**Kick-off: solar toy bulldozer kit**

Our school and gift-shop customers want a toy bulldozer that a child builds and then runs on sunlight alone, with no battery to buy or throw away. We plan 100,000 kits a year, at a works cost of no more than 2.50 US dollars each, packed.

**Use**
- It drives at 24 m/min on a smooth, dry, level floor in full sun. It pushes with 0.1 N and carries 5 g of paper or foam scraps in front.
- Whatever pushes the scraps also moves visibly by itself, by at least 1.5 mm, as the toy drives.
- Children should see the drive at work.
- It has an off switch. Holding the toy still in full sun does no harm.

**Supply**
- The panel is our stock item: 2 V, 0.2 W, 56 x 33 x 2.6 mm, 6.5 g. It serves other kits too, so its lead ends in our usual two-pin JST PH plug.
- By hand it turns at least a quarter turn each way. Set lengthwise, it tips at least 15 degrees forward, back and to both sides. It stays where it is put.

**Size and strength**
- With the panel lengthwise and level, and its lead plugged in, the toy fits a display tray 180 mm long, 80 wide and 65 high. It weighs at most 85 g.
- It survives a 10 N finger on anything that sticks out, 20 N sideways on the panel's support and a 50 N palm on the middle of the roof.

**Building and safety**
- A child of eight builds it with one small screwdriver, without glue, knife or soldering.
- It meets EN 71-1 and ASTM F963 for that age.

We have our own moulding halls, toolroom, printing and packing lines. Nearby firms offer stamping, turning, wire forming, die casting, springs, plating, circuit boards, small motors, textiles and card.

The designer's answer:

**What the sun leaves at the wheels**

The panel gives 2 V and 100 mA. A small 030 motor with precious-metal brushes makes about 0.17 mN m at 3,000 rpm from that, and about 0.39 mN m stalled. Straight on a wheel of 13.75 mm radius, 0.17 mN m is only 0.012 N, so the toy needs gears.

With 27.5 mm tyres and the motor at 3,500 rpm, 24 m/min asks for 3,500 x π x 0.0275 / 24 = 12.6 to 1. If the gears pass on 70%, the axle gets 0.17 x 12.6 x 0.7 = 1.5 mN m, or 0.109 N at the tread. Stalled, it gets 3.4 mN m, or 0.25 N. Every gram and every rubbing face counts.

**Four wheels, one driven axle**

Tracks would look right. But two tracks that cost only 0.05 N each to bend would take nearly all of the 0.109 N. I choose four wheels on an 80 mm wheelbase and drive the front axle, with no differential.

Bare ABS wheels grip at about 0.3. With half of a 76 g toy on the driven axle, that gives 0.11 N and no margin, so the wheels get soft TPE tyres. They are hollow, to save mass.

**Twelve to one in a space under the bonnet**

One stage from an 8-tooth pinion would need 101 teeth, which at module 0.5 is a gear of 50 mm on a 27.5 mm wheel. Two stages fit: 8 to 28, then 10 to 36. The axle gear is 18.7 mm over its tips.

A crosswise motor would need only spur gears. But with the gear in the middle of the axle, its 10.7 g would lie about 11 mm to one side, and the toy should run straight. The motor therefore lies lengthwise on the centre line, and its pinion drives a crown gear. Crown and second pinion are one nylon moulding on a loose 2 mm steel pin. The other gears are acetal, so unlike plastics run together without grease.

The trough round the axle gear comes down to 2.65 mm above the floor, and the wells beside it to 2.15 mm. That suits smooth floors and nothing rougher.

**A scoop that shuttles**

A scoop can carry scraps where a flat blade would only push them. A nodding lever would need a pivot and a link, and would make the lip bob up and down. Instead, two eccentrics on the front axle turn in upright forks at the ends of the scoop's arms, so it slides to and fro once per wheel turn.

Each eccentric is 5.5 mm across and bored 1 mm off centre. That leaves 0.77 mm of wall at the thin side; a throw of 1.5 mm would leave 0.27 mm. The stroke is 2 mm, less 0.4 mm of play in the forks. Pushing 0.1 N costs at most 0.1 N x 1 mm = 0.1 mN m here, on top of 1.4 mN m at the tread.

The bucket reaches down to the floor, as flat scraps would pass under a lip that ends 5.8 mm above it. The lip is drawn 0.1 mm clear and settles by its own weight: the play at nose and axle lets it sink by up to 0.1 + 0.2 x 23.8 / 15.8 = 0.4 mm and rise by about 1 mm. So it leaves no gap for paper, and the front wheels stay on the floor. I estimate 0.008 N on the lip when the scoop is empty and 0.04 N with 5 g in it. At a friction of 0.3 the lip then rubs with 0.002 to 0.012 N, and with up to 0.03 N when it also pushes 0.1 N low down. One dog on each eccentric enters a notch in the gear's hub, so the two can only go home in phase.

**Aiming the panel**

A hinge tips one way only, and the child would have to point the whole toy at the sun. A ball does everything with one joint. An 8.5 mm ball stands on the roof, and four springy fingers under the panel's frame close to 8.3 mm on it. Friction holds the setting. I estimate about 7.5 mN m, against some 1.5 mN m from the weight of frame and panel.

The frame tips 20 degrees nose down, 24 nose up and 33 to either side before it lands on the roof or an exhaust. The ball itself has no stop in turning; the lead allows half a turn each way.

**Where palms and fingers bend it**

- **Axles:** 50 N on the middle of the roof puts 12.5 N on each wheel. The front tread's middle is 8.8 mm outside the middle of the bush's wall, so a 2 mm wire sees 110 N mm / 0.785 mm³ = 140 MPa. Cold-drawn low-carbon wire carries that, as it yields at about 300. A 1.5 mm wire would see 330 MPa and might bend.
- **Ball post:** 20 N at 7.45 mm above the seat is 149 N mm. The 4.6 mm stem with its screw hole has 9.4 mm³, so it sees 16 MPa, and ABS yields at about 40.
- **Scoop:** with the toy lifted off the floor, the arms rest on the chassis's nose, up to 24.9 mm behind the finger. With the finger in the middle, two arms share 249 N mm, and each, with a section modulus of 6.6 mm³, sees 19 MPa. A finger on a corner puts up to 10 x 40.9 / 28.8 = 14.2 N on one arm, or 54 MPa, if the bucket twists freely. The arms must be deepened unless its stiffness is shown to share the load. A shelf in each fork slides under the bare axle and stops the scoop from drooping.
- **Exhausts:** a screw holds the front peg. A second peg, pressed into a hexagon socket, holds the tail down. With 10 N up at the tip it must hold up to 10 x 32.5 / 17.4 = 19 N; unless that is shown after creep, it needs a screw too.

**Moulds, wire and what we buy**

At 100,000 a year, moulds pay for themselves quickly, and the cost limit rules out most other shaping. Body parts are ABS, with walls of mostly 1 to 1.4 mm and 0.6 to 1 degree of draft. The shell is clear red, and the front of the gear cover is cut down to two rails, so the axle gear shows. Shell, chassis, scoop and panel frame are shaped to open without slides.

The same limit decides the axles: plain round wire with rolled knurls, nickel plated, in moulded acetal bushes. Turned shafts and ball bearings would do the job at several times the price.

We buy the motor, slide switch, panel, plug, socket and eleven tapping screws: nine of 2 x 6 and two of 2 x 5.

**From the panel to the motor**

The plug passes through a 6 x 13 mm opening in the frame's floor. Each lead is then pressed into a winding groove under the panel, which takes the pull before the solder does. At the tail, the socket sits on a small FR4 board that stands in two slots of the chassis. Red runs through the switch to the motor, and black runs straight there. The switch's knob comes out through the floor. The panel cannot give more than 110 mA, and switch and plug carry at least 0.5 A, so there is no fuse.

**Work for the factory, work for the child**

Pressing onto shafts and soldering stay with us: both axles come complete with wheels, the motor has its pinion and wires, and the panel sits in its frame.

The child drops in the rear axle, then the scoop, then the front axle with its eccentrics in the forks. The crown gear rolls down the axle gear into its seat. A rib keeps it out if it is the wrong way round. Motor, switch and socket board follow, then the gear cover. The post and exhausts go on the shell, and four screws from below close the toy. The frame snaps on, and its plug goes in last. The same four screws open it for repair.

**Check against the brief**

- **Speed, 24 m/min:** to be tested. At 3,500 rpm the motor has about half its 3,000 rpm torque, which leaves 0.055 N for rolling drag and the lip's rubbing, 7% of the weight.
- **Push, 0.1 N:** to be tested. With up to 0.03 N of rubbing at the lip, the tread has to give 0.13 N before any rolling drag. That is more than the rated 0.109 N, so the motor will slow toward its stall torque, which gives 0.25 N.
- **Payload, 5 g:** to be tested. The scoop's floor slopes 1.5 degrees toward the lip, so slippery scraps may slide out. The lip can sink 0.4 mm and needs only 0.1 mm to rest on the floor, so flat scraps meet its edge. Before the scoop's mould is released, trials must show that it takes flat paper along and that its rubbing leaves enough speed and push.
- **Moving scoop:** not shown. The forks' play leaves 1.6 mm against 1.5, but tolerances and 0.25 mm of play at the bushes can cost more than the difference, so the forks must fit closer.
- **Visible drive, off switch:** met. The axle gear shows through the clear shell, and the switch breaks the red wire.
- **Held still in sun:** met. The panel's 0.2 W at most, on the motor's 12 cm², warms it by an estimated 20 to 30 degrees inside its cover, which motor and ABS bear.
- **Panel and plug:** met, with a 56.4 x 33.4 mm pocket and a JST PH socket.
- **Aiming:** met, 20 degrees at the least against 15, and half a turn each way against a quarter. Holding the setting is to be tested.
- **Size:** met. It is 147 mm long, about 163 with the lead's loop, 70 wide and 58 high, against 180 x 80 x 65.
- **Mass:** about 76 g by estimate, to be weighed.
- **Finger, support and palm loads:** to be tested. Axles and post have margin, but the scoop's corners and the shell's roof, mudguards and sockets need a real press.
- **Building by a child, EN 71-1, ASTM F963:** to be tested.
- **Cost:** not shown. Parts, labour, moulds and packing must be costed against 2.50 dollars before release.

Some weak spots remain. The toy stops in any shade. The scoop's movement is small. The frame should come off at a pull of about 5 N, which spares the post but also lets a rough child take it off. A 10 N finger on its edge can do the same. Whether a frame that snaps back on has survived is still to be asked of the buyer; if not, its fingers must grip harder.

design.py (build123d, millimetres) builds the pieces and their assembly, and ends with product, the parts list, where each made piece names the folder of its shop programs. Its other words: bodies: what moves as one, the first standing still; joins: how the copies of a body hold; joints: a tree, each at 0 in the pose drawn; holds_by: the pair that keeps a setting, or hand, or load; stops: copies that meet at the end of a range; loops: pins that close a linkage; couples: gears, screws, belts and cables; rolls: how it runs on the floor; cables: drawn only; order: each copy with the way it comes from, and how far; show: about six seconds of the product at work; along: threaded on before the wire is fixed; yearly: how many are made in a year; spec: the ratings, loads, sizes and flows of such a product; turn: leaves its place by turning; drives: what moves each axis; tools: tool points with their payload. Part 1 of 2:

FILE: design.py
"""Solar bulldozer kit. The nose points to -x; the origin lies on the floor under the front axle."""
import functools
import math

from build123d import *


# Mouldings and screws
WALL = 1.2
DRAFT = 1
RIB_DRAFT = 0.6
LEAD_IN = 0.3
SCREW_D, SCREW_LONG, SCREW_SHORT = 2, 6, 5  # tapping screws for plastics
SCREW_HEAD_D, SCREW_HEAD_H = 3.8, 1.66
PILOT_D, CLEAR_D, HEAD_ROOM_D, BOSS_D = 1.6, 2.2, 4.4, 4.2
SLOT_PLAY = 0.2  # on each side of the motor, the board and the socket
STUB_ROOM = 0.4  # left free for a gate's stub

# Axles and wheels
WHEELBASE = 80
TYRE_D, TYRE_W = 27.5, 9.5
AXLE_Z = TYRE_D / 2
FRONT_FACE_Y, REAR_FACE_Y = 31.5, 35  # outer faces of the wheels
AXLE_D, AXLE_CHAMFER, AXLE_SHORT_OF_FACE = 2, 0.3, 2.5  # round wire
KNURL_L, AXLE_GRIP = 6, 0.03  # straight knurls, 2.1 over their crests, bite into hubs, gear and eccentrics; drawn smooth
GEAR_KNURL_L = 14  # the middle knurl runs on into both eccentrics, and bites as their dogs enter the gear
BUSH_BORE, BUSH_NECK_D, BUSH_COLLAR_D, BUSH_PLAY = 2.15, 4, 5, 0.1  # the necks lie still in the chassis's notches, and the axles turn in them
FRONT_NECK_L, REAR_NECK_L = 1.7, 4.8
END_PLAY = 0.25  # between each hub and its bush's collar
LIP_D, LIP_T = 18.4, 0.9
RIM_D, RIM_TAPER = 17.8, 0.2  # under the tyre
FLANGE_D, FLANGE_KEYS, FLANGE_KEY_W = 19.6, 4, 2  # a notched ring holds the tyre on and drives it
DISC_SINK, DISC_T = 0.7, 1.2
SPOKES = 8
WINDOW_R, WINDOW_TIP_R, WINDOW_W = 7.6, 5.1, 4.4
STUD_R, STUD_D = 3.6, 1
CAP_D, HUB_BOSS_D, HUB_BOSS_L = 2.6, 4.4, 10
TYRE_STRETCH = 0.5  # both beads are so much smaller than the rim
TYRE_SHOULDER, TYRE_BEAD, TYRE_HOLLOW_D, TYRE_HOLLOW_R = 1.5, 1.3, 24.8, 1  # hollow inside
TREADS, TREAD_W, TREAD_L, TREAD_DEEP = 44, 0.6, 2.4, 0.4
GROOVE_AT, GROOVE_W = 1.3, 0.6
SIDE_RING_R, SIDE_RING_W = 11.7, 0.4

# Gear train: 8 : 28 and 10 : 36, 12.6 in all
MODULE, PRESSURE_ANGLE, BACKLASH = 0.5, 20, 0.12
PINION_TEETH, CROWN_TEETH, STEP_TEETH, GEAR_TEETH = 8, 28, 10, 36
PINION_SHIFT, STEP_SHIFT = 0.35, 0.3
TIP_RELIEF = 0.075  # off the two small wheels
STEP_DEEP_ROOT = 0.15  # leaves 0.275 under the axle gear's tips; the bearings' play adds up to 0.225
MOTOR_Z = 15.7
SPUR_CENTRES = MODULE * (STEP_TEETH + GEAR_TEETH) / 2
CROWN_X = math.sqrt(SPUR_CENTRES**2 - (MOTOR_Z - AXLE_Z) ** 2)
GEAR_W, GEAR_HUB_D, GEAR_HUB_L = 2, 4.2, 9.8
CROWN_TIP_Y, CROWN_FACE_Y = 1.72, 2.8  # from the motor's axis
CROWN_D, CROWN_T = 15.6, 1.1
CROWN_TOOTH = ((6.7, 0.85, 0.42), (7.7, 1.4, 0.32))  # radius, width at root and tip, inside and outside
CROWN_BACK_Y, CROWN_END_Y, CROWN_HUB_D, CROWN_BORE, STEP_END_Y = 5.3, 5.3, 3.7, 2.15, -2.2  # the back takes the thrust
PIN_D, PIN_L, PIN_PLAY = 2, 13.5, 0.05
PINION_X, PINION_W, PINION_BORE = 16.4, 4, 1.47  # the shaft's knurl, 1.65 over its crests, bites into the bore; drawn smooth
LOBE_D, LOBE_Y = 5.5, (7.3, 14.6)  # the two long sleeves of the front axle lie in the scoop's forks
THROW = 1  # they are bored so far off centre
DOG_W, DOG_DEEP, DOG_PLAY = 1.3, 1.2, 0.1  # each has one dog, and the gear's hub one notch at each end: they go home only in phase
AXLE_ANGLE = 30  # where the eccentrics stand, from +x toward +z

# Motor: 030 can with two flats
MOTOR_X, MOTOR_D, MOTOR_FLATS, MOTOR_L, MOTOR_CAP = 22.3, 15.5, 12, 18.6, 2
MOTOR_BOSS_D, MOTOR_BOSS_H, SHAFT_D, SHAFT_L = 4.9, 1.3, 1.5, 6
TAG_Y, TAG_L, TAG_W, TAG_T = 5.5, 2.5, 1.5, 0.3

# Slide switch: SS-12F15
SWITCH_X, SWITCH_Y, SWITCH_Z = 38, 14.3, 15
SWITCH_PITCH, SWITCH_PLATE = 15, (19.5, 5.6, 0.4)
SWITCH_BODY, SWITCH_TAG, SWITCH_TAG_PITCH = (10.6, 5.6, 5), (1.5, 0.4, 3), 3
KNOB_W, KNOB_L, KNOB_IN, SWITCH_TRAVEL = 3, 8, 2, 3

# Socket board, socket and plug: JST PH, 2 pins
BOARD_X, BOARD_W, BOARD_H, BOARD_T, BOARD_CORNER = 84.5, 15, 11, 1, 0.5
SOCKET_Z, SOCKET_W, SOCKET_H, SOCKET_L, SOCKET_WALL, SOCKET_FLOOR = 16, 5.9, 4.5, 6, 0.5, 1.6
PH_PITCH, PH_PIN, PH_PIN_OFF, PH_TAIL, PH_HOLE = 2, 0.5, 0.55, 3.4, 0.75
PLUG_L, PLUG_FLANGE, PLUG_GRIP, KEY_W = 6.85, 0.8, 0.04, 1.6
PAD_Y, PAD_UP, PAD_HOLE = 5, 3.2, 0.6  # the pads of the two wires
WIRE_D = 1  # 28 AWG

# Chassis
FLOOR_Z, FLOOR_T = 8.7, 1
DECK_Z = FLOOR_Z + FLOOR_T
FRONT_SPLIT_Z = 11.8  # where the shell meets the chassis
REAR_SPLIT_Z = AXLE_Z + (BUSH_NECK_D + BUSH_PLAY) / 2
NOSE_X, TAIL_X, BACK_X, TAIL_Y = -15.8, 91.7, 86.5, 11.4
FRONT_WELL_Y, REAR_WELL_Y = 18.6, 22.4  # inner faces of the wheel wells
COLLAR_OFF = 0.05  # the bushes' collars bear on the shell's walls, which lean out so far
FRONT_BUSH_Y, REAR_BUSH_Y = FRONT_WELL_Y + COLLAR_OFF, REAR_WELL_Y + COLLAR_OFF
SHOULDER_X, SPLIT_STEP_X, BACK_CORNER_X, BACK_Y = 15.9, 64.5, 83.4, 17.6
TRAY_WALL, CHEEK_TOP, CHEEK_FOOT = 1.35, 3.8, 7
CHEEK_R, CHEEK_Y, TROUGH_R, TROUGH_END_X = 11.6, 10.8, 11.1, 23
GEARBOX_X, GEARBOX_NECK, GEARBOX_NECK_X, GEARBOX_Y = -11.4, 5.3, (-6, -4), 6.7
GEARBOX_WALL = 1.3
BAY_Y, BAY_FLARE_X, BAY_STOP_Z = 9.25, 19.8, 11.2  # the motor's cradle
AXLE_GAP, PIN_PAD = GEAR_HUB_D + 0.8, (4.4, 8.1)
KEY_RIB_Y, KEY_RIB_Z = -2.6, 13  # a crown that is laid in end for end lands on this rib
FRONT_SCREW, FRONT_PILLAR_Z = (-8.6, 8.6), 13
PILLAR_WEB_W = 4.5  # joins each front pillar to the gearbox's wall
REAR_SCREW, REAR_PILLAR_Z = (69, 16), 21
COVER_SCREW, SPARE_BOSS, SPARE_Z, SPARE_RIB_Z = (16, 10.4), (59.8, 6.7), 15, 12
BULKHEAD_X, BULKHEAD_Z = 76, 12
RIB_T, FLOOR_RIB_Z, LONG_RIB_Y, TAIL_RIBS_Y = 1, 10.7, 10.6, (10.6, 14)
BOW_RIB_L = 5  # the forks slide on these ribs when the lip is lifted
GUIDE_X, GUIDE_Z = (-14.6, -11.5), 13.4
SLOT_Y, SLOT_Z = 6.3, 15.5  # the board's slots

# Gear cover
COVER_WALL, COVER_EDGE_R, COVER_TOP_Z, COVER_WINDOW_X, COVER_END_X = 1.1, 0.8, 25.1, 3.5, 36
COVER_RAIL = ((GEARBOX_X, 16.8), (-6, 20.5), (COVER_WINDOW_X, 22))
COVER_RIBS_X, COVER_NOTCH = (25, 30), ((4.5, 0), (0, 3.5), (-6.5, 0))  # the wires leave by the notch: y, depth
EAR_X, EAR_Y, EAR_CORNER = (12.8, 19), 13.6, 1.5

# Shell
SILL_Z = 9.3
NOSE_LIP_Z, SHELF_Z = 14.2, 31.4
CABIN_FOOT, ROOF = (1.8, SHELF_Z), ((9, 36.4), (40, 40), (73.5, 38.6))
TAIL_Z, TAIL_RISE, ROOF_EDGE_R, ROOF_TAIL_R = 22, 0.4, 1.3, 6
CABIN_SIDE = ((16.5, 31), (14.4, 40))  # y, z
BONNET = ((-10.2, 19.8), (-1.8, 30.7), (7.5, 36.4), (19, 37.7))
BONNET_SIDE, BONNET_EDGE_R = ((14.4, 20), (12.2, 37)), 0.8
BELT_FOOT, BELT = (7.4, 30), ((10.3, 32.4), (40, 35.3), (73, 35.4))
FLANK, FLANK_R, LEDGE_R = ((24.4, 11.6), (18.8, 21.8), (17, 35.5)), 14, 0.6
SKIRT = ((24.4, 11), (36, 10.3))
SKIRT_PLAN = ((15, 29.5), (42, 30), (63, 34))
GUARD_R, GUARD_TIP_R, GUARD_LEAN, GUARD_FLARE = 15.7, 2, 4, 0.13
FRONT_GUARD_X, FRONT_LIP_X, REAR_LIP_X, HOUSE_END_X = -0.9, -7, 82, 76.5
DOOR_X, DOOR_Z, DOOR_R, DOOR_DEEP = (17, 58), 25.3, 2.2, 0.3
BULGE_TOP, BULGE_R, BULGE_ARC_R, BULGE_ARC = (37.4, 42.4), 12.5, 57, 27
BEAD_Y, BEAD_X, BEAD_R, BEAD_H, BEAD_TAPER = 10.8, (16, 39), 0.7, 0.35, 2
LAMP_X, LAMP_Y, LAMP_R, LAMP_H = (-14, -10.7), (3.4, 14.6), 0.8, 0.5
RIB_X, RIB_PITCH, RIB_PLACES, RIB_Z, RIB_L, RIB_H, RIB_SINK = 21, 5.35, (0, 1, 2, 3, 4, 5, 7), 15.4, 7.2, 0.7, 0.3
ROOF_BOSS_X, ROOF_BOSS_D, ROOF_BOSS_Z = 67.3, 4.4, 41.5
BARREL_D, BARREL_Z, BARREL_NECK_D, BARREL_SEAT_Z = 7.4, 27.4, 6.2, 22.3
NECK_WEB_W = 4.5  # joins the back of the neck to the flank
STAY_D = 5.2  # socket of the exhaust's second peg
STAY_FLOOR_T = 0.9  # its boss runs on under the mudguard
WELL_CORNER_X = (12, 18)
PILOT_TOP_Z = (18.6, 28)  # front and rear bosses

# Exhausts
PIPE_X, PIPE_Y, PIPE_FOOT_Z, PIPE_Z, PIPE_SPLAY = 52.9, 20.9, 28.9, 35.5, 6
PIPE_D, PIPE_BEND_R, PIPE_FOOT_D, PIPE_FOOT_H = 4.2, 5.4, 4.8, 1.2
MUFFLER_D, MUFFLER_FROM, MUFFLER_CONE = (4.7, 5.2), (9.5, 20), 3  # it widens in two steps
PIPE_L, PIPE_CUT = 33.5, (0.4, 1.8)  # the end leans forward and rounds off at the top
MOUTH_D, MOUTH_DEEP = 2.8, 14
PEG_D, PEG_L, PEG_PLAY = 4, 5.4, 0.2  # the peg seats on its socket's floor
STAY_AT, STAY_PEG_D, STAY_DROP = 17.4, 3, 6.7
STAY_GRIP = 0.08  # the second peg is pressed into a hexagon socket, which holds the tail down

# Scoop, at mid stroke
SCOOP_W, SCOOP_BACK_X, SCOOP_LIP_X, SCOOP_CORNER = 53, -22, -40.7, 1.5
SCOOP_Z, SCOOP_LIP_Z, SCOOP_TOP_Z, LIP_BEVEL = 0.6, 0.1, 16, (1, 0.4)  # the arms' play lets the lip settle on the floor
GUSSETS, GUSSET_PITCH, GUSSET_W, GUSSET_L, GUSSET_H = 6, 7.6, 1.4, 3.2, 4.6
ARM_Y, ARM_W, ARM_T, WEB_W, WEB_H, SLIDE_PLAY = 14.4, 4.4, 1.4, 2.4, 4, 0.4
ARM_ROOT_R = 2
FORK_W, FORK_T, FORK_TOP_Z, FORK_FLARE_Z = 4, 2.6, (18.6, 22.5), 15.8
SHELF_T, REST_PLAY = 1.2, 0.1  # the arms rest on the nose, and a shelf in each fork slides under the bare axle

# Ball post
BALL_X, BALL_Z, BALL_D, POST_D, POST_FOOT_Z = 54.5, 47.3, 8.5, 4.6, 37
POST_SEAT, POST_FLAT, POST_FLAT_H, BALL_CORE_D, BALL_CORE_DOWN = 3, 1.9, 2.2, 3, 1.5
POST_MOUTH_Z = 40.15  # the seat's lead-in starts just above the roof's crest
POST_GATE_X, POST_PIT_D = -1.55, 1.4  # the gate is under the foot, over a pit in the roof's seat

# Panel frame, from the centre of the ball
PANEL_TILT = -4
TILT_RANGE, LEAN = [-16.5, 28], 33.5
FRAME_NOSE, FRAME_CORNER_X, FRAME_Y, FRAME_CORNER_R = -28, -23.5, 25, 5
PRONG_X, PRONG_R, PRONG_ANGLE, NOTCH_X = 51, 4.2, 43, 43.3
FRAME_Z, FRAME_SKIRT_Z, FRAME_TOP_Z, FRAME_SKIRT_DRAFT, FRAME_BEVEL = 4.2, 7.2, 10.1, 5, 38
FRAME_WALL = 1.1
BUMPER, BUMPER_X, BUMPER_Y, BUMPER_Z = 0.4, (-18, 36.5), 13, 5.8
PANEL_X, PANEL_L, PANEL_W, PANEL_T, PANEL_Z, PANEL_PLAY, PANEL_EDGE = 9.2, 56, 33, 2.6, 6.2, 0.2, 0.5
TAB_PITCH, TAB_W, TAB_T, TAB_SLOT, TAB_ROOT_Y, TAB_GAP = 37, 7, 1.25, 1.8, 10, 1.25
HOOK_W, HOOK_BARB, HOOK_WINDOW, HOOK_TOP_Z, TAB_SHOULDER_R = 3.6, 0.7, 1.3, 10.6, 1
HOOK_PLAY = 0.75  # at the barb's tip, which sinks as the tab opens; its underside slopes down to the panel's edge
LEAD_X, LEAD_HOLE = 12, (6, 13)  # the plug passes down through this opening
GRIP_W, GRIP_DEEP, GRIP_FLOOR = 0.9, 1.05, 0.9  # each lead is pressed into a winding groove of its own, which the panel covers
GRIP_Y, GRIP_R, GRIP_ANGLE, GRIP_WAVES, GRIP_PAD_Y = 1.5, 3, 60, 3, 6.2  # its bends add up to one turn
NOSE_WINDOW_X, PAD_WINDOW_L, FLOOR_WINDOW_Y = (-17, -10), 5, 7  # one airs the panel's back, the other takes its solder pads
FINGER_T, FINGER_ANGLE, FINGER_DROP, THROAT_DROP, SEAT_R = 1, 58, 2.1, 1.3, 3  # the barbs clear the post until the frame lands on the body
FINGER_ROOT_T, FINGER_ROOT_R = 1.25, 0.6
BALL_GRIP = 0.2  # the four fingers are so much closer than the ball, and hold the setting; the seat on top has the ball's own size

LOW, HIGH, WIDE = -20, 70, 50  # beyond every piece
FROM_BASE = (Align.CENTER, Align.CENTER, Align.MIN)


def sin(degrees):
    return math.sin(math.radians(degrees))


def cos(degrees):
    return math.cos(math.radians(degrees))


def tan(degrees):
    return math.tan(math.radians(degrees))


def on_line(a, b, x):
    """The point at x of the line through a and b."""
    return x, a[1] + (b[1] - a[1]) * (x - a[0]) / (b[0] - a[0])


def at_height(a, b, z):
    """The point at height z of the line through a and b."""
    return on_line(a[::-1], b[::-1], z)[::-1]


def both_sides(x, y):
    return [(x, -y), (x, y)]


def outline(*points):
    """A face with straight sides."""
    with BuildSketch() as sketch:
        with BuildLine():
            Polyline(*points, close=True)
        make_face()
    return sketch.sketch


def plan(*half):
    """A face that is symmetric about the x axis, from its corners on the +y side."""
    return outline(*half, *[(x, -y) for x, y in reversed(half)])


def oblong(x0, x1, y0, y1, radius=0):
    with BuildSketch() as sketch:
        with Locations(((x0 + x1) / 2, (y0 + y1) / 2)):
            if radius:
                RectangleRounded(abs(x1 - x0), abs(y1 - y0), radius)
            else:
                Rectangle(abs(x1 - x0), abs(y1 - y0))
    return sketch.sketch


def disc(x, y, d):
    with BuildSketch() as sketch:
        with Locations((x, y)):
            Circle(d / 2)
    return sketch.sketch


def inset(face, by):
    """The face with every edge moved inward."""
    with BuildSketch() as sketch:
        add(face)
        if by:
            offset(amount=-by, kind=Kind.INTERSECTION)
    return sketch.sketch


def prism(face, z0, z1, angle=DRAFT):
    """The face raised or lowered from z0 to z1, its sides leaning in by the draft angle."""
    way = math.copysign(1, z1 - z0)
    with BuildPart() as solid:
        extrude(Pos(Z=z0) * face, abs(z1 - z0), dir=(0, 0, way))
        if angle:
            sides = [f for f in solid.faces() if abs(f.normal_at().Z) < 0.5]
            draft(sides, Plane((0, 0, z0), z_dir=(0, 0, way)), angle)
    return solid.part


def across(face, y0=-WIDE, y1=WIDE):
    """A side view (x, z) drawn from y0 to y1."""
    with BuildPart() as solid:
        extrude(Plane.XZ.offset(-y0) * face, abs(y1 - y0), dir=(0, y1 - y0, 0))
    return solid.part


def along(face):
    """A front view (y, z) drawn through the toy's length."""
    with BuildPart() as solid:
        extrude(Plane.YZ * face, 2 * WIDE, both=True)
    return solid.part


def pair(solid):
    """The solid and its mirror image on the toy's other side."""
    with BuildPart() as solids:
        add(solid)
        mirror(about=Plane.XZ)
    return solids.part


def turned(*points):
    """A profile (radius, z) revolved about z."""
    with BuildPart() as solid:
        revolve(Plane.XZ * outline(*points), Axis.Z)
    return solid.part


def hole(x, y, d, mouth, floor, angle=0):
    """A round hole from its mouth to its floor, with a lead-in; it narrows by the draft angle."""
    lead = math.copysign(LEAD_IN, floor - mouth)
    return Pos(x, y) * turned((0, mouth), (d / 2 + LEAD_IN, mouth), (d / 2, mouth + lead), (d / 2 - abs(floor - mouth) * tan(angle), floor), (0, floor))


def notch(x, z, width):
    """Side view of a round-bottomed seat that is open upward."""
    left, right, throat, flare = x - width / 2, x + width / 2, z + width * 0.4, HIGH * 0.6
    with BuildSketch() as sketch:
        with BuildLine():
            ThreePointArc((left, z), (x, z - width / 2), (right, z))
            Polyline((right, z), (right, throat), (right + flare, HIGH), (left - flare, HIGH), (left, throat), (left, z))
        make_face()
    return sketch.sketch


# ---------------------------------------------------------------- shell

STAY_X, STAY_Y = PIPE_X + STAY_AT * cos(PIPE_SPLAY), PIPE_Y + STAY_AT * sin(PIPE_SPLAY)
STAY_TOP_Z, STAY_FLOOR_Z = PIPE_Z - MUFFLER_D[0] / 2 - PEG_PLAY, PIPE_Z - STAY_DROP - PEG_PLAY


def side_section(low, high):
    """Front view of a body whose sides lean through two points (y, z)."""
    half = (at_height(low, high, 5), at_height(low, high, WIDE))
    return outline(*half, *[(-y, z) for y, z in reversed(half)])


def upper_edges(solid, beyond_y):
    """The long edges between a body's top and its sides."""
    def runs_along_a_side(a, b):
        return min(abs(a.Y), abs(b.Y)) > beyond_y and a.Y * b.Y > 0 and abs(a.X - b.X) > 2

    return [e for e in solid.edges() if e.center().Z > BELT_FOOT[1] - 2 and runs_along_a_side(e @ 0, e @ 1)]


def arched(foot, arc, tail, floor, blend=0):
    """Side view: up the slope through foot, over the arc and, by a blend, down to the tail; its front part ends below at floor."""
    start = at_height(foot, arc[0], foot[1] - 0.6)
    with BuildSketch() as sketch:
        with BuildLine():
            Polyline(arc[0], start, (start[0], floor), (arc[2][0], floor), (WHEELBASE, 6), (tail[0] + 2, 6), on_line(arc[2], tail, tail[0] + 2), arc[2])
            ThreePointArc(*arc)
        make_face()
        if blend:
            fillet(sketch.vertices().sort_by_distance((*arc[2], 0))[0], blend)
    return sketch.sketch


def body_plan(by):
    """Top view of the body between the wheels, which the chassis shares."""
    return inset(plan((NOSE_X, FRONT_WELL_Y), (SHOULDER_X, FRONT_WELL_Y), (SHOULDER_X, REAR_WELL_Y), (BACK_CORNER_X, REAR_WELL_Y), (BACK_X, BACK_Y), (BACK_X, TAIL_Y), (TAIL_X, TAIL_Y)), by)


def arch(centre_x, way, grow):
    """Side view of the room under a mudguard; way is 1 in front, -1 behind."""
    r, z = GUARD_R + grow, SHELF_Z - WALL - GUARD_R
    side = (centre_x + way * r * cos(GUARD_LEAN), z + r * sin(GUARD_LEAN))
    open_x = centre_x - way * 25
    with BuildSketch() as sketch:
        with BuildLine():
            ThreePointArc(side, (centre_x + way * r * cos(45), z + r * sin(45)), (centre_x, z + r))
            Polyline((centre_x, z + r), (open_x, z + r), (open_x, 0), (side[0] + way * side[1] * tan(GUARD_LEAN), 0), side)
        make_face()
    return sketch.sketch


def guard(front, grow):
    """The arch drawn outward from the middle, on the +y side; it flares toward the body."""
    way, centre_x, edge_y = (1, FRONT_GUARD_X, SKIRT_PLAN[0][1]) if front else (-1, WHEELBASE, SKIRT_PLAN[2][1])
    run = Vector(-way * GUARD_FLARE, 1, 0) * (WIDE - 5)
    with BuildPart() as solid:
        extrude(Plane.XZ * arch(centre_x + way * GUARD_FLARE * edge_y, way, grow), run.length, dir=run)
    return solid.part


@functools.cache
def wheel_wells(grow):
    """The room of the four wheels. Each wall leans out on the wheel's side and in on the other, as the core forms both."""
    lean = tan(RIB_DRAFT) * (1 if grow < WALL else -1)
    with BuildPart() as wells:
        for front, y in ((True, FRONT_WELL_Y - grow), (False, REAR_WELL_Y - grow)):
            with BuildPart():
                add(guard(front, grow))
                add(along(outline((y - lean * FRONT_SPLIT_Z, 0), (y + lean * (HIGH - FRONT_SPLIT_Z), HIGH), (WIDE, HIGH), (WIDE, 0))), mode=Mode.INTERSECT)
        mirror(about=Plane.XZ)
    return wells.part


@functools.cache
def cabin(by):
    with BuildPart() as solid:
        add(across(inset(arched(CABIN_FOOT, ROOF, (TAIL_X, TAIL_Z), DOOR_Z + 1, ROOF_TAIL_R), by)))
        add(along(inset(side_section(*CABIN_SIDE), by)), mode=Mode.INTERSECT)
        fillet(upper_edges(solid, TAIL_Y), max(ROOF_EDGE_R - by, LEAD_IN))
    return solid.part


@functools.cache
def flanks(by):
    """The lower body, from the belt line down to the sills."""
    sill, waist, belt = FLANK
    half = (at_height(sill, waist, 5), waist, at_height(waist, belt, 45))
    with BuildSketch() as section:
        add(outline(*half, *[(-y, z) for y, z in reversed(half)]))
        fillet([v for v in section.vertices() if abs(v.Y - waist[1]) < 0.01], FLANK_R)
    with BuildPart() as solid:
        add(across(inset(arched(BELT_FOOT, BELT, (TAIL_X - 2, TAIL_Z - 2), 6.5), by)))
        add(along(inset(section.sketch, by)), mode=Mode.INTERSECT)
        if not by:
            fillet([e for e in upper_edges(solid, TAIL_Y) if e.center().X < BELT[2][0]], LEDGE_R)
    return solid.part


def bulge(by):
    """The bulge on the roof: a round section that rises out of it and ends in a steep face."""
    x, z = BULGE_TOP
    pivot = Axis((x, 0, z - BULGE_ARC_R), (0, -1, 0))
    with BuildPart() as solid:
        revolve((Plane.YZ.offset(x) * disc(0, z - BULGE_R, 2 * (BULGE_R - by))).rotate(pivot, -5), pivot, BULGE_ARC + 5)
        split(bisect_by=Plane((x - by, 0, z), z_dir=(-cos(5), 0, -sin(5))))
        if not by:
            fillet(solid.faces().sort_by(Axis.X)[-1].edges(), WALL)
    return solid.part


def shell_plan(by):
    """Top view of the shell: mudguards, skirts and tail."""
    front, middle, rear = SKIRT_PLAN
    corners = [(FRONT_LIP_X, front[1]), (REAR_LIP_X, rear[1])]
    with BuildSketch() as sketch:
        with BuildLine():
            Polyline((NOSE_X - 3, 0), (NOSE_X - 3, FRONT_WELL_Y + 2), (FRONT_LIP_X, FRONT_WELL_Y + 2), corners[0], front)
            ThreePointArc(front, middle, rear)
            Polyline(rear, corners[1], on_line((BACK_CORNER_X, REAR_WELL_Y), (BACK_X, BACK_Y), REAR_LIP_X), (BACK_X, BACK_Y), (BACK_X, TAIL_Y), (TAIL_X, TAIL_Y), (TAIL_X, 0))
            mirror(about=Plane.XZ)
        make_face()
        fillet([v for v in sketch.vertices() if any(math.dist((v.X, abs(v.Y)), c) < 0.01 for c in corners)], GUARD_TIP_R)
    return prism(inset(sketch.sketch, by), SILL_Z - 1, HIGH, RIB_DRAFT)


@functools.cache
def shell_body(by):
    """The shell's main forms as one solid, with each face moved in by so much."""
    nose = (NOSE_X, NOSE_LIP_Z)
    tail = [(x, on_line(ROOF[2], (TAIL_X, TAIL_Z), x)[1] + TAIL_RISE) for x in (REAR_LIP_X - 2, TAIL_X + 2)]
    with BuildSketch() as bonnet:
        with BuildLine():
            ThreePointArc(*BONNET[:3])
            Polyline(*BONNET[2:], (BONNET[3][0], 12), (BONNET[0][0], 12), BONNET[0])
        make_face()
    with BuildPart() as solid:
        add(cabin(by))
        add(flanks(by))
        with BuildPart() as raised:  # middle of the bonnet
            add(across(inset(bonnet.sketch, by)))
            add(along(inset(side_section(*BONNET_SIDE), by)), mode=Mode.INTERSECT)
            if not by:
                fillet(upper_edges(raised, TAIL_Y), BONNET_EDGE_R)
        add(bulge(by))
        with BuildPart():  # nose and front mudguards
            add(pair(guard(True, WALL - by)))
            add(across(inset(outline((NOSE_X, LOW), nose, at_height(nose, (0, SHELF_Z), HIGH), (WIDE, HIGH), (WIDE, LOW)), by)), mode=Mode.INTERSECT)
        with BuildPart():  # rear mudguards and wheel houses
            add(pair(guard(False, WALL - by)))
            slope = (HOUSE_END_X, SHELF_Z), (BACK_X, TAIL_Z - 1)
            add(across(inset(outline((0, LOW), (0, HIGH), at_height(*slope, HIGH), at_height(*slope, LOW)), by)), mode=Mode.INTERSECT)
        with BuildPart():  # tail block
            add(across(inset(outline((tail[0][0] - 5, 0), (tail[0][0] - 5, tail[0][1]), *tail, (tail[1][0], 0)), by)))
            add(prism(oblong(WIDE, 2 * WIDE, by - TAIL_Y, TAIL_Y - by), SILL_Z - 1, HIGH, RIB_DRAFT), mode=Mode.INTERSECT)
        if not by:
            add(pair(prism(oblong(FRONT_LIP_X, 2, FRONT_WELL_Y - WALL - 0.2, WIDE), SILL_Z - 1, HIGH, RIB_DRAFT) & guard(True, WALL)))  # lips and their webs
            add(pair(prism(oblong(STAY_X, REAR_LIP_X, REAR_WELL_Y - WALL - 0.2, WIDE), SILL_Z - 1, HIGH, RIB_DRAFT) & guard(False, WALL)))
            with BuildPart():  # skirts
                add(along(outline(*SKIRT, (SKIRT[1][0], 5), (0, 5), (0, SKIRT[0][1]))))
                add(across(oblong(CROWN_X, SPLIT_STEP_X + 3, 0, HIGH)), mode=Mode.INTERSECT)
                mirror(about=Plane.XZ)
        add(shell_plan(by), mode=Mode.INTERSECT)
    return solid.part


def split_line():
    """Side view of what lies under the seam between chassis and shell."""
    cheek = [(-CHEEK_FOOT, FRONT_SPLIT_Z), (-CHEEK_TOP, REAR_SPLIT_Z), (CHEEK_TOP, REAR_SPLIT_Z), (CHEEK_FOOT, FRONT_SPLIT_Z)]
    return outline((-WIDE, LOW), (-WIDE, FRONT_SPLIT_Z), *cheek, (SPLIT_STEP_X, FRONT_SPLIT_Z), (SPLIT_STEP_X + 0.4, REAR_SPLIT_Z), (2 * WIDE, REAR_SPLIT_Z), (2 * WIDE, LOW))


@functools.cache
def shell_openings():
    """All that is open toward the core: the chassis's room, the notches for arms and socket, and the room of the exhausts' screws."""
    with BuildPart() as room:
        add(across(oblong(-WIDE, 2 * WIDE, LOW, SILL_Z)))
        add(across(split_line(), -REAR_WELL_Y - 0.25, REAR_WELL_Y + 0.25))
        add(pair(prism(oblong(NOSE_X - 2, LAMP_X[1], ARM_Y - ARM_W / 2 - 0.4, ARM_Y + ARM_W / 2 + 0.4), FRONT_SPLIT_Z - 1, AXLE_Z + (WEB_H + SLIDE_PLAY) / 2 + 0.1)))
        add(prism(oblong(BACK_X, TAIL_X + 2, -SOCKET_W / 2 - SLOT_PLAY - 0.05, SOCKET_W / 2 + SLOT_PLAY + 0.05), REAR_SPLIT_Z - 1, SOCKET_Z + SOCKET_H / 2 + SLOT_PLAY))
        add(pair(prism(barrel_plan(BARREL_D - 2 * WALL, TAIL_Y), SILL_Z - 1, BARREL_SEAT_Z, RIB_DRAFT)))
    return room.part


def barrel_plan(d, from_y):
    """Top view of an exhaust's pillar, which runs into the flank."""
    with BuildSketch() as sketch:
        with BuildLine():
            ThreePointArc((PIPE_X - d / 2, PIPE_Y), (PIPE_X, PIPE_Y + d / 2), (PIPE_X + d / 2, PIPE_Y))
            Polyline((PIPE_X + d / 2, PIPE_Y), (PIPE_X + d / 2, from_y), (PIPE_X - d / 2, from_y), (PIPE_X - d / 2, PIPE_Y))
        make_face()
    return sketch.sketch


def shell_bosses():
    """What hangs from the ceiling: four screw bosses and the seat of the post."""
    with BuildPart() as bosses:
        for (x, y), z in ((FRONT_SCREW, FRONT_PILLAR_Z), (REAR_SCREW, REAR_PILLAR_Z)):
            add(pair(prism(disc(x, y, BOSS_D), z, WIDE, -RIB_DRAFT)))
        add(prism(disc(BALL_X, 0, POST_D + 2 * WALL), POST_FOOT_Z - WALL, WIDE, -DRAFT))
    return bosses.part


def well_corners():
    """The corners behind the front wheel wells are filled, or they would hold the core."""
    y = FRONT_WELL_Y - WALL
    return pair(prism(oblong(*WELL_CORNER_X, y, FLANK[0][0]), SILL_Z, DOOR_Z, -RIB_DRAFT))


def stay_socket():
    """The exhaust's second peg bears on the six flats, and the corners take what it displaces."""
    flats = (STAY_PEG_D - STAY_GRIP) / 2
    with BuildPart() as socket:
        with BuildSketch(Plane.XY.offset(STAY_TOP_Z)):
            RegularPolygon(flats, 6, major_radius=False)
        extrude(amount=STAY_FLOOR_Z - STAY_TOP_Z)
        add(turned((0, STAY_TOP_Z), (flats + LEAD_IN, STAY_TOP_Z), (flats - 0.1, STAY_TOP_Z - LEAD_IN - 0.1), (0, STAY_TOP_Z - LEAD_IN - 0.1)))
    return Pos(STAY_X, STAY_Y) * socket.part


def post_spigot(play):
    """Section of the post's foot, with the flat that keeps it from turning."""
    with BuildSketch() as sketch:
        Circle(POST_D / 2 + play)
        add(oblong(POST_FLAT + play, POST_D, -POST_D, POST_D), mode=Mode.SUBTRACT)
    return sketch.sketch


@functools.cache
def make_shell():
    sill, waist, _ = FLANK
    rib_y, rib_lean = at_height(sill, waist, RIB_Z)[0], math.degrees(math.atan2(sill[0] - waist[0], waist[1] - sill[1]))
    with BuildPart() as rib:
        with BuildSketch(Plane.XZ):
            with BuildLine():
                ends = [(RIB_SINK - 0.1, way * RIB_L / 2) for way in (-1, 1)]
                ThreePointArc(ends[0], (RIB_SINK + RIB_H, 0), ends[1])
                Polyline(ends[1], (0, RIB_L / 2), (0, -RIB_L / 2), ends[0])
            make_face()
        revolve(axis=Axis.Z)
    with BuildSketch() as door:
        add(outline((DOOR_X[0], DOOR_Z), (DOOR_X[1], DOOR_Z), (DOOR_X[1] + 0.5, BELT[2][1] + 1), (DOOR_X[0] - 0.5, BELT[2][1] + 1)))
        fillet(door.vertices().group_by(Axis.Y)[0], DOOR_R)
    with BuildLine() as roof_line:
        ThreePointArc(*[(x, BEAD_Y, z + BEAD_H - BEAD_R) for x, z in ROOF])
    bead_path = roof_line.edge().trim(*[(x - ROOF[0][0]) / (ROOF[2][0] - ROOF[0][0]) for x in BEAD_X])
    slope = [on_line((NOSE_X, NOSE_LIP_Z), (0, SHELF_Z), x) for x in (NOSE_X, 0)]
    with BuildPart() as shell:
        add(shell_body(0))
        add(across(door.sketch) - flanks(DOOR_DEEP) - cabin(0), mode=Mode.SUBTRACT)
        with BuildPart():  # the +y side's details, then their mirror image
            with BuildPart():  # lamp panel
                add(prism(oblong(*LAMP_X, *LAMP_Y, LAMP_R), NOSE_LIP_Z, SHELF_Z, 0))
                add(across(outline(*[(x, z + LAMP_H) for x, z in slope], *[(x, z - LAMP_H) for x, z in reversed(slope)])), mode=Mode.INTERSECT)
            with BuildSketch(Plane(bead_path @ 0, x_dir=(0, 1, 0), z_dir=bead_path % 0)):
                Circle(BEAD_R)
            sweep(path=bead_path)
            for at, way in ((0, -1), (1, 1)):  # its ends run out
                with Locations(Plane(bead_path @ at, x_dir=(0, 1, 0), z_dir=(bead_path % at) * way).location * Rot(Z=-90 * way)):
                    Cone(BEAD_R, BEAD_R / 4, BEAD_TAPER, align=FROM_BASE)
            with Locations(*[Location((RIB_X + k * RIB_PITCH, rib_y - RIB_SINK * cos(rib_lean), RIB_Z - RIB_SINK * sin(rib_lean)), (rib_lean, 0, 0)) * Rot(Z=-90) for k in RIB_PLACES]):
                add(rib.part)
            with BuildPart() as barrel:
                add(prism(barrel_plan(BARREL_D, TAIL_Y), SILL_Z + 0.5, BARREL_Z, RIB_DRAFT))
                fillet(barrel.edges().group_by(Axis.Z)[-1].sort_by(Axis.Y)[1:], 0.5)
                add(prism(disc(PIPE_X, PIPE_Y, BARREL_NECK_D), BARREL_Z, PIPE_FOOT_Z - PEG_PLAY))
                add(prism(oblong(PIPE_X - NECK_WEB_W / 2, PIPE_X + NECK_WEB_W / 2, TAIL_Y, PIPE_Y), BARREL_Z, PIPE_FOOT_Z - PEG_PLAY))
            add(prism(disc(STAY_X, STAY_Y, STAY_D + 0.2), BARREL_Z - 1, STAY_TOP_Z))
            mirror(about=Plane.XZ)
        with BuildPart() as spare:
            add(prism(disc(ROOF_BOSS_X, 0, ROOF_BOSS_D), ROOF[2][1], ROOF_BOSS_Z))
            fillet(spare.edges().sort_by(Axis.Z)[-1], 0.5)
        add(wheel_wells(0), mode=Mode.SUBTRACT)
        add(shell_body(WALL) - wheel_wells(WALL) - well_corners() - shell_bosses(), mode=Mode.SUBTRACT)
        add(shell_openings(), mode=Mode.SUBTRACT)
        for (x, y), z, top in zip((FRONT_SCREW, REAR_SCREW), (FRONT_PILLAR_Z, REAR_PILLAR_Z), PILOT_TOP_Z):
            add(pair(hole(x, y, PILOT_D, z, top)), mode=Mode.SUBTRACT)
        add(pair(hole(PIPE_X, PIPE_Y, PEG_D + PEG_PLAY, PIPE_FOOT_Z - PEG_PLAY, PIPE_FOOT_Z - PEG_L, DRAFT)), mode=Mode.SUBTRACT)
        add(pair(prism(disc(STAY_X, STAY_Y, STAY_D), STAY_FLOOR_Z + WALL, STAY_FLOOR_Z - STAY_FLOOR_T)))  # floors of the hexagon sockets
        add(pair(stay_socket()), mode=Mode.SUBTRACT)
        add(prism(Pos(BALL_X) * post_spigot(PEG_PLAY / 2), POST_FOOT_Z, ROOF_BOSS_Z, 0), mode=Mode.SUBTRACT)
        add(prism(disc(BALL_X + POST_GATE_X, 0, POST_PIT_D), POST_FOOT_Z, POST_FOOT_Z - STUB_ROOM), mode=Mode.SUBTRACT)
        add(hole(BALL_X, 0, POST_D + PEG_PLAY, POST_MOUTH_Z, POST_FOOT_Z + POST_FLAT_H - 0.1), mode=Mode.SUBTRACT)
        with Locations(*[(x, y, BARREL_SEAT_Z - 1) for x, y in (*both_sides(PIPE_X, PIPE_Y), (BALL_X, 0), (ROOF_BOSS_X, 0))]):
            Cylinder(CLEAR_D / 2, WIDE, align=FROM_BASE, mode=Mode.SUBTRACT)
    return shell.part


# ---------------------------------------------------------------- chassis and gear cover

def gearbox_plan(by, end_x):
    """Top view of the walls round the gears and the motor."""
    front, rear = GEARBOX_NECK_X
    return inset(plan((GEARBOX_X, GEARBOX_NECK), (front, GEARBOX_NECK), (rear, GEARBOX_Y), (BAY_FLARE_X, GEARBOX_Y), (BAY_FLARE_X, BAY_Y), (end_x, BAY_Y)), by)


def trough(by):
    """The hollow under the floor in which the gears turn."""
    r = TROUGH_R - by
    with BuildSketch() as side:
        with BuildLine():
            ramp = (r * sin(17), AXLE_Z - r * cos(17))
            ThreePointArc((-r, AXLE_Z), (0, AXLE_Z - r), ramp)
            end = (TROUGH_END_X + 9, ramp[1] + (TROUGH_END_X + 9 - ramp[0]) * tan(17))
            Polyline(ramp, end, (end[0], AXLE_Z + 1), (-r, AXLE_Z + 1), (-r, AXLE_Z))
        make_face()
    with BuildPart() as solid:
        add(across(side.sketch))
        add(prism(gearbox_plan(GEARBOX_WALL if by else 0, MOTOR_X), DECK_Z if by else FLOOR_Z, 0, RIB_DRAFT), mode=Mode.INTERSECT)
    return solid.part


def cheeks(by):
    """The round wells in which the forks move."""
    with BuildPart() as solid:
        add(across(disc(0, AXLE_Z, 2 * (CHEEK_R - by))))
        wall = TRAY_WALL if by else 0
        add(prism(oblong(NOSE_X, SHOULDER_X, CHEEK_Y + by, FRONT_WELL_Y - wall), DECK_Z if by else FLOOR_Z, 0, RIB_DRAFT), mode=Mode.INTERSECT)
        mirror(about=Plane.XZ)
    return solid.part


def pillar_rooms():
    """Where the heads of the shell's four screws sit."""
    with BuildPart() as rooms:
        for (x, y), z in ((FRONT_SCREW, FRONT_PILLAR_Z), (REAR_SCREW, REAR_PILLAR_Z)):
            add(pair(prism(disc(x, y, HEAD_ROOM_D), FLOOR_Z - 1, z - WALL, RIB_DRAFT)))
    return rooms.part


def rib(x0, x1, y0, y1, top):
    return prism(oblong(x0, x1, y0, y1), DECK_Z - 0.1, top, RIB_DRAFT)


def funnel(face, top):
    """The lead-in round the mouth of a pocket."""
    return prism(face, top - LEAD_IN, top + 0.1, -45)


FORK_IN = (LOBE_D + SLIDE_PLAY) / 2
FORK_OUT = FORK_IN + FORK_T
FORK_BOW_Z = AXLE_Z - THROW - SLIDE_PLAY / 2
SWITCH_SCREWS = [(SWITCH_X + way * SWITCH_PITCH / 2, SWITCH_Y) for way in (-1, 1)]
MOTOR_BACK_X = MOTOR_X + MOTOR_L

@functools.cache
def make_chassis():
    arm_z, pin_y = AXLE_Z - WEB_H / 2 - REST_PLAY, PIN_L / 2 + SLOT_PLAY
    guide_y = ARM_Y - (ARM_W + SLIDE_PLAY) / 2
    with BuildPart() as chassis:
        with BuildPart():  # tray
            with BuildSketch(mode=Mode.PRIVATE) as rim:
                add(body_plan(0))
                fillet(rim.vertices().group_by(Axis.X)[0], WALL)
            add(prism(rim.sketch, FLOOR_Z, REAR_SPLIT_Z + 1, RIB_DRAFT))
            add(prism(body_plan(TRAY_WALL), DECK_Z, REAR_SPLIT_Z + 2, -RIB_DRAFT), mode=Mode.SUBTRACT)
            add(across(split_line()), mode=Mode.INTERSECT)
        add(trough(0))
        add(cheeks(0))
        with BuildPart():  # gearbox walls and motor cradle
            add(prism(gearbox_plan(0, MOTOR_BACK_X + GEARBOX_WALL + SLOT_PLAY), DECK_Z, MOTOR_Z, RIB_DRAFT))
            add(rib(CROWN_X - PIN_PAD[0] / 2, CROWN_X + PIN_PAD[0] / 2, -PIN_PAD[1], PIN_PAD[1], MOTOR_Z))
            add(across(oblong(COVER_END_X + 2, WIDE, BAY_STOP_Z, HIGH)), mode=Mode.SUBTRACT)
        for (x, y), z in ((FRONT_SCREW, FRONT_PILLAR_Z), (REAR_SCREW, REAR_PILLAR_Z)):
            add(pair(prism(disc(x, y, HEAD_ROOM_D + 2 * FLOOR_T), DECK_Z, z, RIB_DRAFT)))
        add(pair(rib(FRONT_SCREW[0] - PILLAR_WEB_W / 2, FRONT_SCREW[0] + PILLAR_WEB_W / 2, GEARBOX_NECK - GEARBOX_WALL / 2, FRONT_SCREW[1], FRONT_PILLAR_Z)))
        add(prism(gearbox_plan(GEARBOX_WALL, MOTOR_BACK_X + GEARBOX_WALL + SLOT_PLAY), DECK_Z, HIGH / 2, -RIB_DRAFT), mode=Mode.SUBTRACT)
        add(rib(MOTOR_X - SLOT_PLAY - WALL, MOTOR_X - SLOT_PLAY, -BAY_Y + 0.5, BAY_Y - 0.5, MOTOR_Z))  # wall in front of the motor
        add(trough(FLOOR_T), mode=Mode.SUBTRACT)
        add(cheeks(FLOOR_T), mode=Mode.SUBTRACT)
        with BuildPart():  # guides of the scoop, slots of the board
            add(rib(*GUIDE_X, guide_y - WALL, guide_y, GUIDE_Z))
            add(prism(oblong(-BOW_RIB_L / 2, BOW_RIB_L / 2, ARM_Y - RIB_T / 2, ARM_Y + RIB_T / 2), FORK_BOW_Z - FORK_OUT - SLIDE_PLAY / 2, 0, -RIB_DRAFT) & cheeks(FLOOR_T / 2))
            add(rib(BOARD_X - WALL - SLOT_PLAY, BOARD_X + BOARD_T + SLOT_PLAY + WALL, SLOT_Y, BOARD_W / 2 + WALL + SLOT_PLAY, SLOT_Z))
            add(prism(oblong(BOARD_X - SLOT_PLAY, BOARD_X + BOARD_T + SLOT_PLAY, 0, BOARD_W / 2 + SLOT_PLAY), DECK_Z - 1, HIGH, -RIB_DRAFT), mode=Mode.SUBTRACT)
            mirror(about=Plane.XZ)
        add(prism(oblong(CROWN_X - RIB_T / 2, CROWN_X + RIB_T / 2, 0.5 - GEARBOX_Y, KEY_RIB_Y), KEY_RIB_Z, 0, -RIB_DRAFT) & trough(FLOOR_T / 2))
        add(rib(BULKHEAD_X - RIB_T / 2, BULKHEAD_X + RIB_T / 2, WALL - REAR_WELL_Y, REAR_WELL_Y - WALL, BULKHEAD_Z))
        add(rib(SPARE_BOSS[0] - RIB_T / 2, SPARE_BOSS[0] + RIB_T / 2, -LONG_RIB_Y - RIB_T, LONG_RIB_Y + RIB_T, SPARE_RIB_Z))
        add(rib(SPARE_BOSS[0], BULKHEAD_X, -RIB_T / 2, RIB_T / 2, FLOOR_RIB_Z))
        for x0, x1, y in ((COVER_SCREW[0] + 1.5, SPARE_BOSS[0], LONG_RIB_Y), *[(BULKHEAD_X, BACK_X - WALL, y) for y in TAIL_RIBS_Y]):
            add(pair(rib(x0, x1, y - RIB_T / 2, y + RIB_T / 2, FLOOR_RIB_Z)))
        for places, top in ((both_sides(*COVER_SCREW), MOTOR_Z), (SWITCH_SCREWS, SWITCH_Z), (both_sides(*SPARE_BOSS), SPARE_Z)):
            for x, y in places:
                add(prism(disc(x, y, BOSS_D + 0.2), DECK_Z, top, RIB_DRAFT))
                add(hole(x, y, PILOT_D, top, DECK_Z, RIB_DRAFT), mode=Mode.SUBTRACT)
        add(pair(prism(oblong(NOSE_X - 1, GUIDE_X[0] + 1, guide_y + 0.2, 2 * ARM_Y - guide_y - 0.2), arm_z, AXLE_Z, 0)), mode=Mode.SUBTRACT)  # the arms slide here
        add(pillar_rooms(), mode=Mode.SUBTRACT)
        with Locations(*[(x, y, FLOOR_Z) for x, y in both_sides(*FRONT_SCREW) + both_sides(*REAR_SCREW)]):
            Cylinder(CLEAR_D / 2, WIDE, align=FROM_BASE, mode=Mode.SUBTRACT)
        for x, y in ((0, FRONT_WELL_Y), (WHEELBASE, REAR_WELL_Y)):  # seats of the bushes
            add(pair(across(notch(x, AXLE_Z, BUSH_NECK_D + BUSH_PLAY), y - 2, y + 1)), mode=Mode.SUBTRACT)
        add(across(notch(0, AXLE_Z, AXLE_GAP), -CHEEK_Y, CHEEK_Y), mode=Mode.SUBTRACT)
        add(pin_seat(), mode=Mode.SUBTRACT)
        add(funnel(oblong(CROWN_X - PIN_D / 2 + 0.1, CROWN_X + PIN_D / 2 - 0.1, -pin_y, pin_y), MOTOR_Z), mode=Mode.SUBTRACT)
        for x0, x1, top in ((MOTOR_X - SLOT_PLAY, MOTOR_X + 1, MOTOR_Z), (MOTOR_BACK_X - 1, MOTOR_BACK_X + SLOT_PLAY, BAY_STOP_Z)):
            add(funnel(oblong(x0, x1, 2 - BAY_Y, BAY_Y - 2), top), mode=Mode.SUBTRACT)
        add(along(notch(0, MOTOR_Z, MOTOR_BOSS_D + SLOT_PLAY)) & across(oblong(BAY_FLARE_X + 1, MOTOR_X + 1, 0, MOTOR_Z + 1)), mode=Mode.SUBTRACT)
        add(prism(oblong(BACK_X, TAIL_X + 1, -SOCKET_W / 2 - SLOT_PLAY, SOCKET_W / 2 + SLOT_PLAY), SOCKET_Z - SOCKET_H / 2 - SLOT_PLAY, HIGH, -DRAFT), mode=Mode.SUBTRACT)
        with Locations((SWITCH_X, SWITCH_Y, FLOOR_Z)):  # the switch's knob comes through here
            Box(KNOB_W + SWITCH_TRAVEL + 1, KNOB_W + 1, WALL, align=FROM_BASE, mode=Mode.SUBTRACT)
    return chassis.part


def pin_seat():
    """The seat of the crown's pin, half in the chassis and half in the cover."""
    return across(disc(CROWN_X, MOTOR_Z, PIN_D + PIN_PLAY), -PIN_L / 2 - SLOT_PLAY, PIN_L / 2 + SLOT_PLAY)


def axle_arch():
    """The cover's walls clear the eccentrics' necks."""
    return across(disc(0, AXLE_Z, AXLE_GAP), -CHEEK_Y, CHEEK_Y)


def cover_room(by):
    """The cover's outside, or with a wall the room in it."""
    with BuildPart() as solid:
        add(prism(gearbox_plan(by, COVER_END_X + 3 * by), MOTOR_Z - by, COVER_TOP_Z - by))
    return solid.part


def cover_window():
    """The front is cut down to two rails, between which the axle gear shows."""
    return across(outline(on_line(*COVER_RAIL[:2], GEARBOX_X - 1), *COVER_RAIL[1:], (COVER_WINDOW_X + 0.3, HIGH / 2), (GEARBOX_X - 1, HIGH / 2)))


@functools.cache
def make_gear_cover():
    with BuildPart() as cover:
        add(cover_room(0))
        fillet([e for e in cover.edges().group_by(Axis.Z)[-1] if e.length > 10 and abs(e.center().Y) > GEARBOX_NECK], COVER_EDGE_R)
        add(pair(prism(oblong(*EAR_X, GEARBOX_NECK, EAR_Y, EAR_CORNER), MOTOR_Z, MOTOR_Z + WALL)))
        add(prism(oblong(CROWN_X - PIN_PAD[0] / 2, CROWN_X + PIN_PAD[0] / 2, -PIN_PAD[1], PIN_PAD[1]), MOTOR_Z, MOTOR_Z + PIN_D / 2 + WALL))
        add(cover_room(COVER_WALL), mode=Mode.SUBTRACT)
        add(cover_window(), mode=Mode.SUBTRACT)
        for x in COVER_RIBS_X:  # ribs that keep the motor in its cradle
            add(prism(oblong(x - WALL / 2, x + WALL / 2, 1 - BAY_Y, BAY_Y - 1), COVER_TOP_Z - COVER_WALL, MOTOR_Z + MOTOR_FLATS / 2 + SLOT_PLAY))
        add(prism(outline(*[(COVER_END_X - deep, y) for y, deep in COVER_NOTCH], (WIDE, 0)), MOTOR_Z, HIGH, 0), mode=Mode.SUBTRACT)
        add(pin_seat(), mode=Mode.SUBTRACT)
        add(axle_arch(), mode=Mode.SUBTRACT)
        with Locations(*[(x, y, MOTOR_Z) for x, y in both_sides(*COVER_SCREW)]):
            Cylinder(CLEAR_D / 2, WALL, align=FROM_BASE, mode=Mode.SUBTRACT)
    return cover.part


# ---------------------------------------------------------------- scoop, exhausts, post

def fork_side(r, lean):
    """Side view of a U that is open upward."""
    with BuildSketch() as sketch:
        with BuildLine():
            ThreePointArc((-r, FORK_BOW_Z), (0, FORK_BOW_Z - r), (r, FORK_BOW_Z))
            top = r + (HIGH - AXLE_Z) * tan(lean)
            Polyline((r, FORK_BOW_Z), (r, AXLE_Z), (top, HIGH), (-top, HIGH), (-r, AXLE_Z), (-r, FORK_BOW_Z))
        make_face()
    return sketch.sketch


def scoop_floor(x, up=0):
    """A point of the side view, so far above the floor's underside."""
    return on_line((SCOOP_BACK_X, SCOOP_Z + up), (SCOOP_LIP_X, SCOOP_LIP_Z + up), x)


def bucket(by):
    """The bucket as a solid that widens upward, or with a wall the room in it."""
    ahead, behind = SCOOP_LIP_X - 5 * by, SCOOP_BACK_X + 1
    with BuildPart() as solid:
        add(prism(oblong(ahead, SCOOP_BACK_X - by, by - SCOOP_W / 2, SCOOP_W / 2 - by, SCOOP_CORNER - by), SCOOP_TOP_Z + 1, 0))
        add(across(outline(scoop_floor(ahead - 1, by), scoop_floor(behind, by), (behind, WIDE), (ahead - 1, WIDE))), mode=Mode.INTERSECT)
    return solid.part


SCOOP_EDGE = (scoop_floor(SCOOP_LIP_X, WALL + 0.2), (SCOOP_BACK_X - WALL - 0.4, SCOOP_TOP_Z))  # the slope of its sides


@functools.cache
def make_scoop():
    wall_x, under_arm, r = SCOOP_BACK_X - WALL - 0.2, AXLE_Z - WEB_H / 2, ARM_ROOT_R
    with BuildSketch() as root:
        add(oblong(SCOOP_BACK_X - 0.6, SCOOP_BACK_X + r - 0.2, under_arm - r, AXLE_Z))
        add(disc(SCOOP_BACK_X + r - 0.2, under_arm - r + 0.05, 2 * r), mode=Mode.SUBTRACT)
    with BuildPart() as scoop:
        add(bucket(0))
        add(across(outline((-WIDE, 0), (0, 0), (0, SCOOP_TOP_Z), SCOOP_EDGE[1], SCOOP_EDGE[0])), mode=Mode.INTERSECT)
        add(bucket(WALL), mode=Mode.SUBTRACT)
        length, drop = LIP_BEVEL
        bevel = outline(scoop_floor(SCOOP_LIP_X, WALL - drop), scoop_floor(SCOOP_LIP_X + length, WALL), scoop_floor(SCOOP_LIP_X + length, 2 * WALL), scoop_floor(SCOOP_LIP_X, 2 * WALL))
        add(across(bevel, SCOOP_CORNER - SCOOP_W / 2, SCOOP_W / 2 - SCOOP_CORNER), mode=Mode.SUBTRACT)
        with BuildPart(mode=Mode.PRIVATE) as gusset:
            add(across(outline(scoop_floor(wall_x + 0.4, WALL / 2), scoop_floor(wall_x + 0.4, WALL + GUSSET_H + 0.4), scoop_floor(wall_x - GUSSET_L - 0.4, WALL / 2))))
            add(prism(oblong(SCOOP_LIP_X, 0, -GUSSET_W / 2, GUSSET_W / 2), SCOOP_Z - 1, SCOOP_TOP_Z, 2), mode=Mode.INTERSECT)
        with GridLocations(0, GUSSET_PITCH, 1, GUSSETS):
            add(gusset.part)
        with BuildPart(mode=Mode.PRIVATE) as arm:  # the one on the +y side
            web = oblong(SCOOP_BACK_X - 0.6, 0.5 - FORK_OUT, -WEB_W / 2, WEB_W / 2)
            for way in (-1, 1):  # drafted both ways from the axle's height
                add(prism(web, AXLE_Z, AXLE_Z + way * WEB_H / 2))
                add(prism(oblong(SCOOP_BACK_X - 0.6, 0.5 - FORK_OUT, -ARM_W / 2, ARM_W / 2), AXLE_Z, AXLE_Z + way * ARM_T / 2))
                add(prism(oblong(-WIDE, WIDE, -FORK_W / 2, FORK_W / 2), AXLE_Z, AXLE_Z + way * 10, RIB_DRAFT) & across(fork_side(FORK_OUT, -RIB_DRAFT)))
            add(prism(web, AXLE_Z, SCOOP_Z) & across(root.sketch))
            shelf = prism(oblong(-WIDE, WIDE, FORK_W / 2 - SHELF_T, WIDE), AXLE_Z - AXLE_D / 2 - REST_PLAY, 0, -RIB_DRAFT)
            add(across(fork_side(FORK_IN, RIB_DRAFT)) - shelf, mode=Mode.SUBTRACT)
            front, rear = FORK_TOP_Z  # the prongs' tips lead the eccentric in
            tips = [(0.8 - FORK_OUT, front), (LEAD_IN - FORK_IN, FORK_FLARE_Z), (FORK_IN - LEAD_IN, FORK_FLARE_Z), (FORK_OUT - 0.9, rear)]
            add(across(outline((-WIDE, front), *tips, (WIDE, rear), (WIDE, HIGH), (-WIDE, HIGH))), mode=Mode.SUBTRACT)
        add(pair(Pos(Y=ARM_Y) * arm.part))
    return scoop.part


@functools.cache
def make_exhaust():
    """Origin at the shoulder of the front peg; the pipe runs along +x."""
    rise, r, tip, peg_end = PIPE_Z - PIPE_FOOT_Z, PIPE_D / 2, PEG_D / 2 - PEG_L * tan(DRAFT), -PEG_L
    peg = [(0, peg_end), (tip - LEAD_IN, peg_end), (tip, peg_end + LEAD_IN), (PEG_D / 2, 0)]
    collar = [(PIPE_FOOT_D / 2, 0), (PIPE_FOOT_D / 2, PIPE_FOOT_H - LEAD_IN), (r, PIPE_FOOT_H), (0, PIPE_FOOT_H)]
    (first, second), (middle, tail) = MUFFLER_FROM, [d / 2 for d in MUFFLER_D]
    muffler = [(0, PIPE_BEND_R), (r, PIPE_BEND_R), (r, first), (middle, first + MUFFLER_CONE), (middle, second), (tail, second + MUFFLER_CONE), (tail, PIPE_L + 1)]
    mouth = [(MOUTH_D / 2, PIPE_L + 1), (MOUTH_D / 2 - MOUTH_DEEP * tan(DRAFT), PIPE_L - MOUTH_DEEP), (0, PIPE_L - MOUTH_DEEP)]
    with BuildSketch() as end:
        with BuildLine():
            low, high = (PIPE_L + PIPE_CUT[0], rise - tail - 0.2), (PIPE_L - PIPE_CUT[1], rise + tail + 0.2)
            ThreePointArc(low, (PIPE_L, rise), high)
            Polyline(high, (WIDE, high[1]), (WIDE, low[1]), low)
        make_face()
    with BuildPart() as pipe:
        add(turned(*peg, *collar))
        with BuildSketch(Plane.XY.offset(PIPE_FOOT_H)):
            Circle(r)
        revolve(axis=Axis((PIPE_BEND_R, 0, PIPE_FOOT_H), (0, 1, 0)), revolution_arc=90)
        with Locations(Location((0, 0, rise), (0, 90, 0))):
            add(turned(*muffler, *mouth))
        add(across(end.sketch), mode=Mode.SUBTRACT)
        with Locations((STAY_AT, 0, rise)):
            add(turned((0, -STAY_DROP), (STAY_PEG_D / 2 - LEAD_IN, -STAY_DROP), (STAY_PEG_D / 2, LEAD_IN - STAY_DROP), (STAY_PEG_D / 2, -r + 0.5), (0, -r + 0.5)))
        add(hole(0, 0, PILOT_D, peg_end, 0), mode=Mode.SUBTRACT)
    return pipe.part


@functools.cache
def make_ball_post():
    """Origin at the centre of the ball."""
    foot = POST_FOOT_Z - BALL_Z
    with BuildPart() as post:
        add(turned((0, foot), (POST_D / 2 - LEAD_IN, foot), (POST_D / 2, foot + LEAD_IN), (POST_D / 2, foot + POST_SEAT), (POST_D / 2 + 0.1, 0), (0, 0)))
        Sphere(BALL_D / 2)
        add(across(oblong(POST_FLAT, POST_D, foot, foot + POST_FLAT_H)), mode=Mode.SUBTRACT)
        add(prism(disc(0, 0, BALL_CORE_D), BALL_D / 2, -BALL_CORE_DOWN), mode=Mode.SUBTRACT)  # cored against sink
        add(hole(0, 0, PILOT_D, foot, foot + SCREW_LONG + 1), mode=Mode.SUBTRACT)
    return post.part
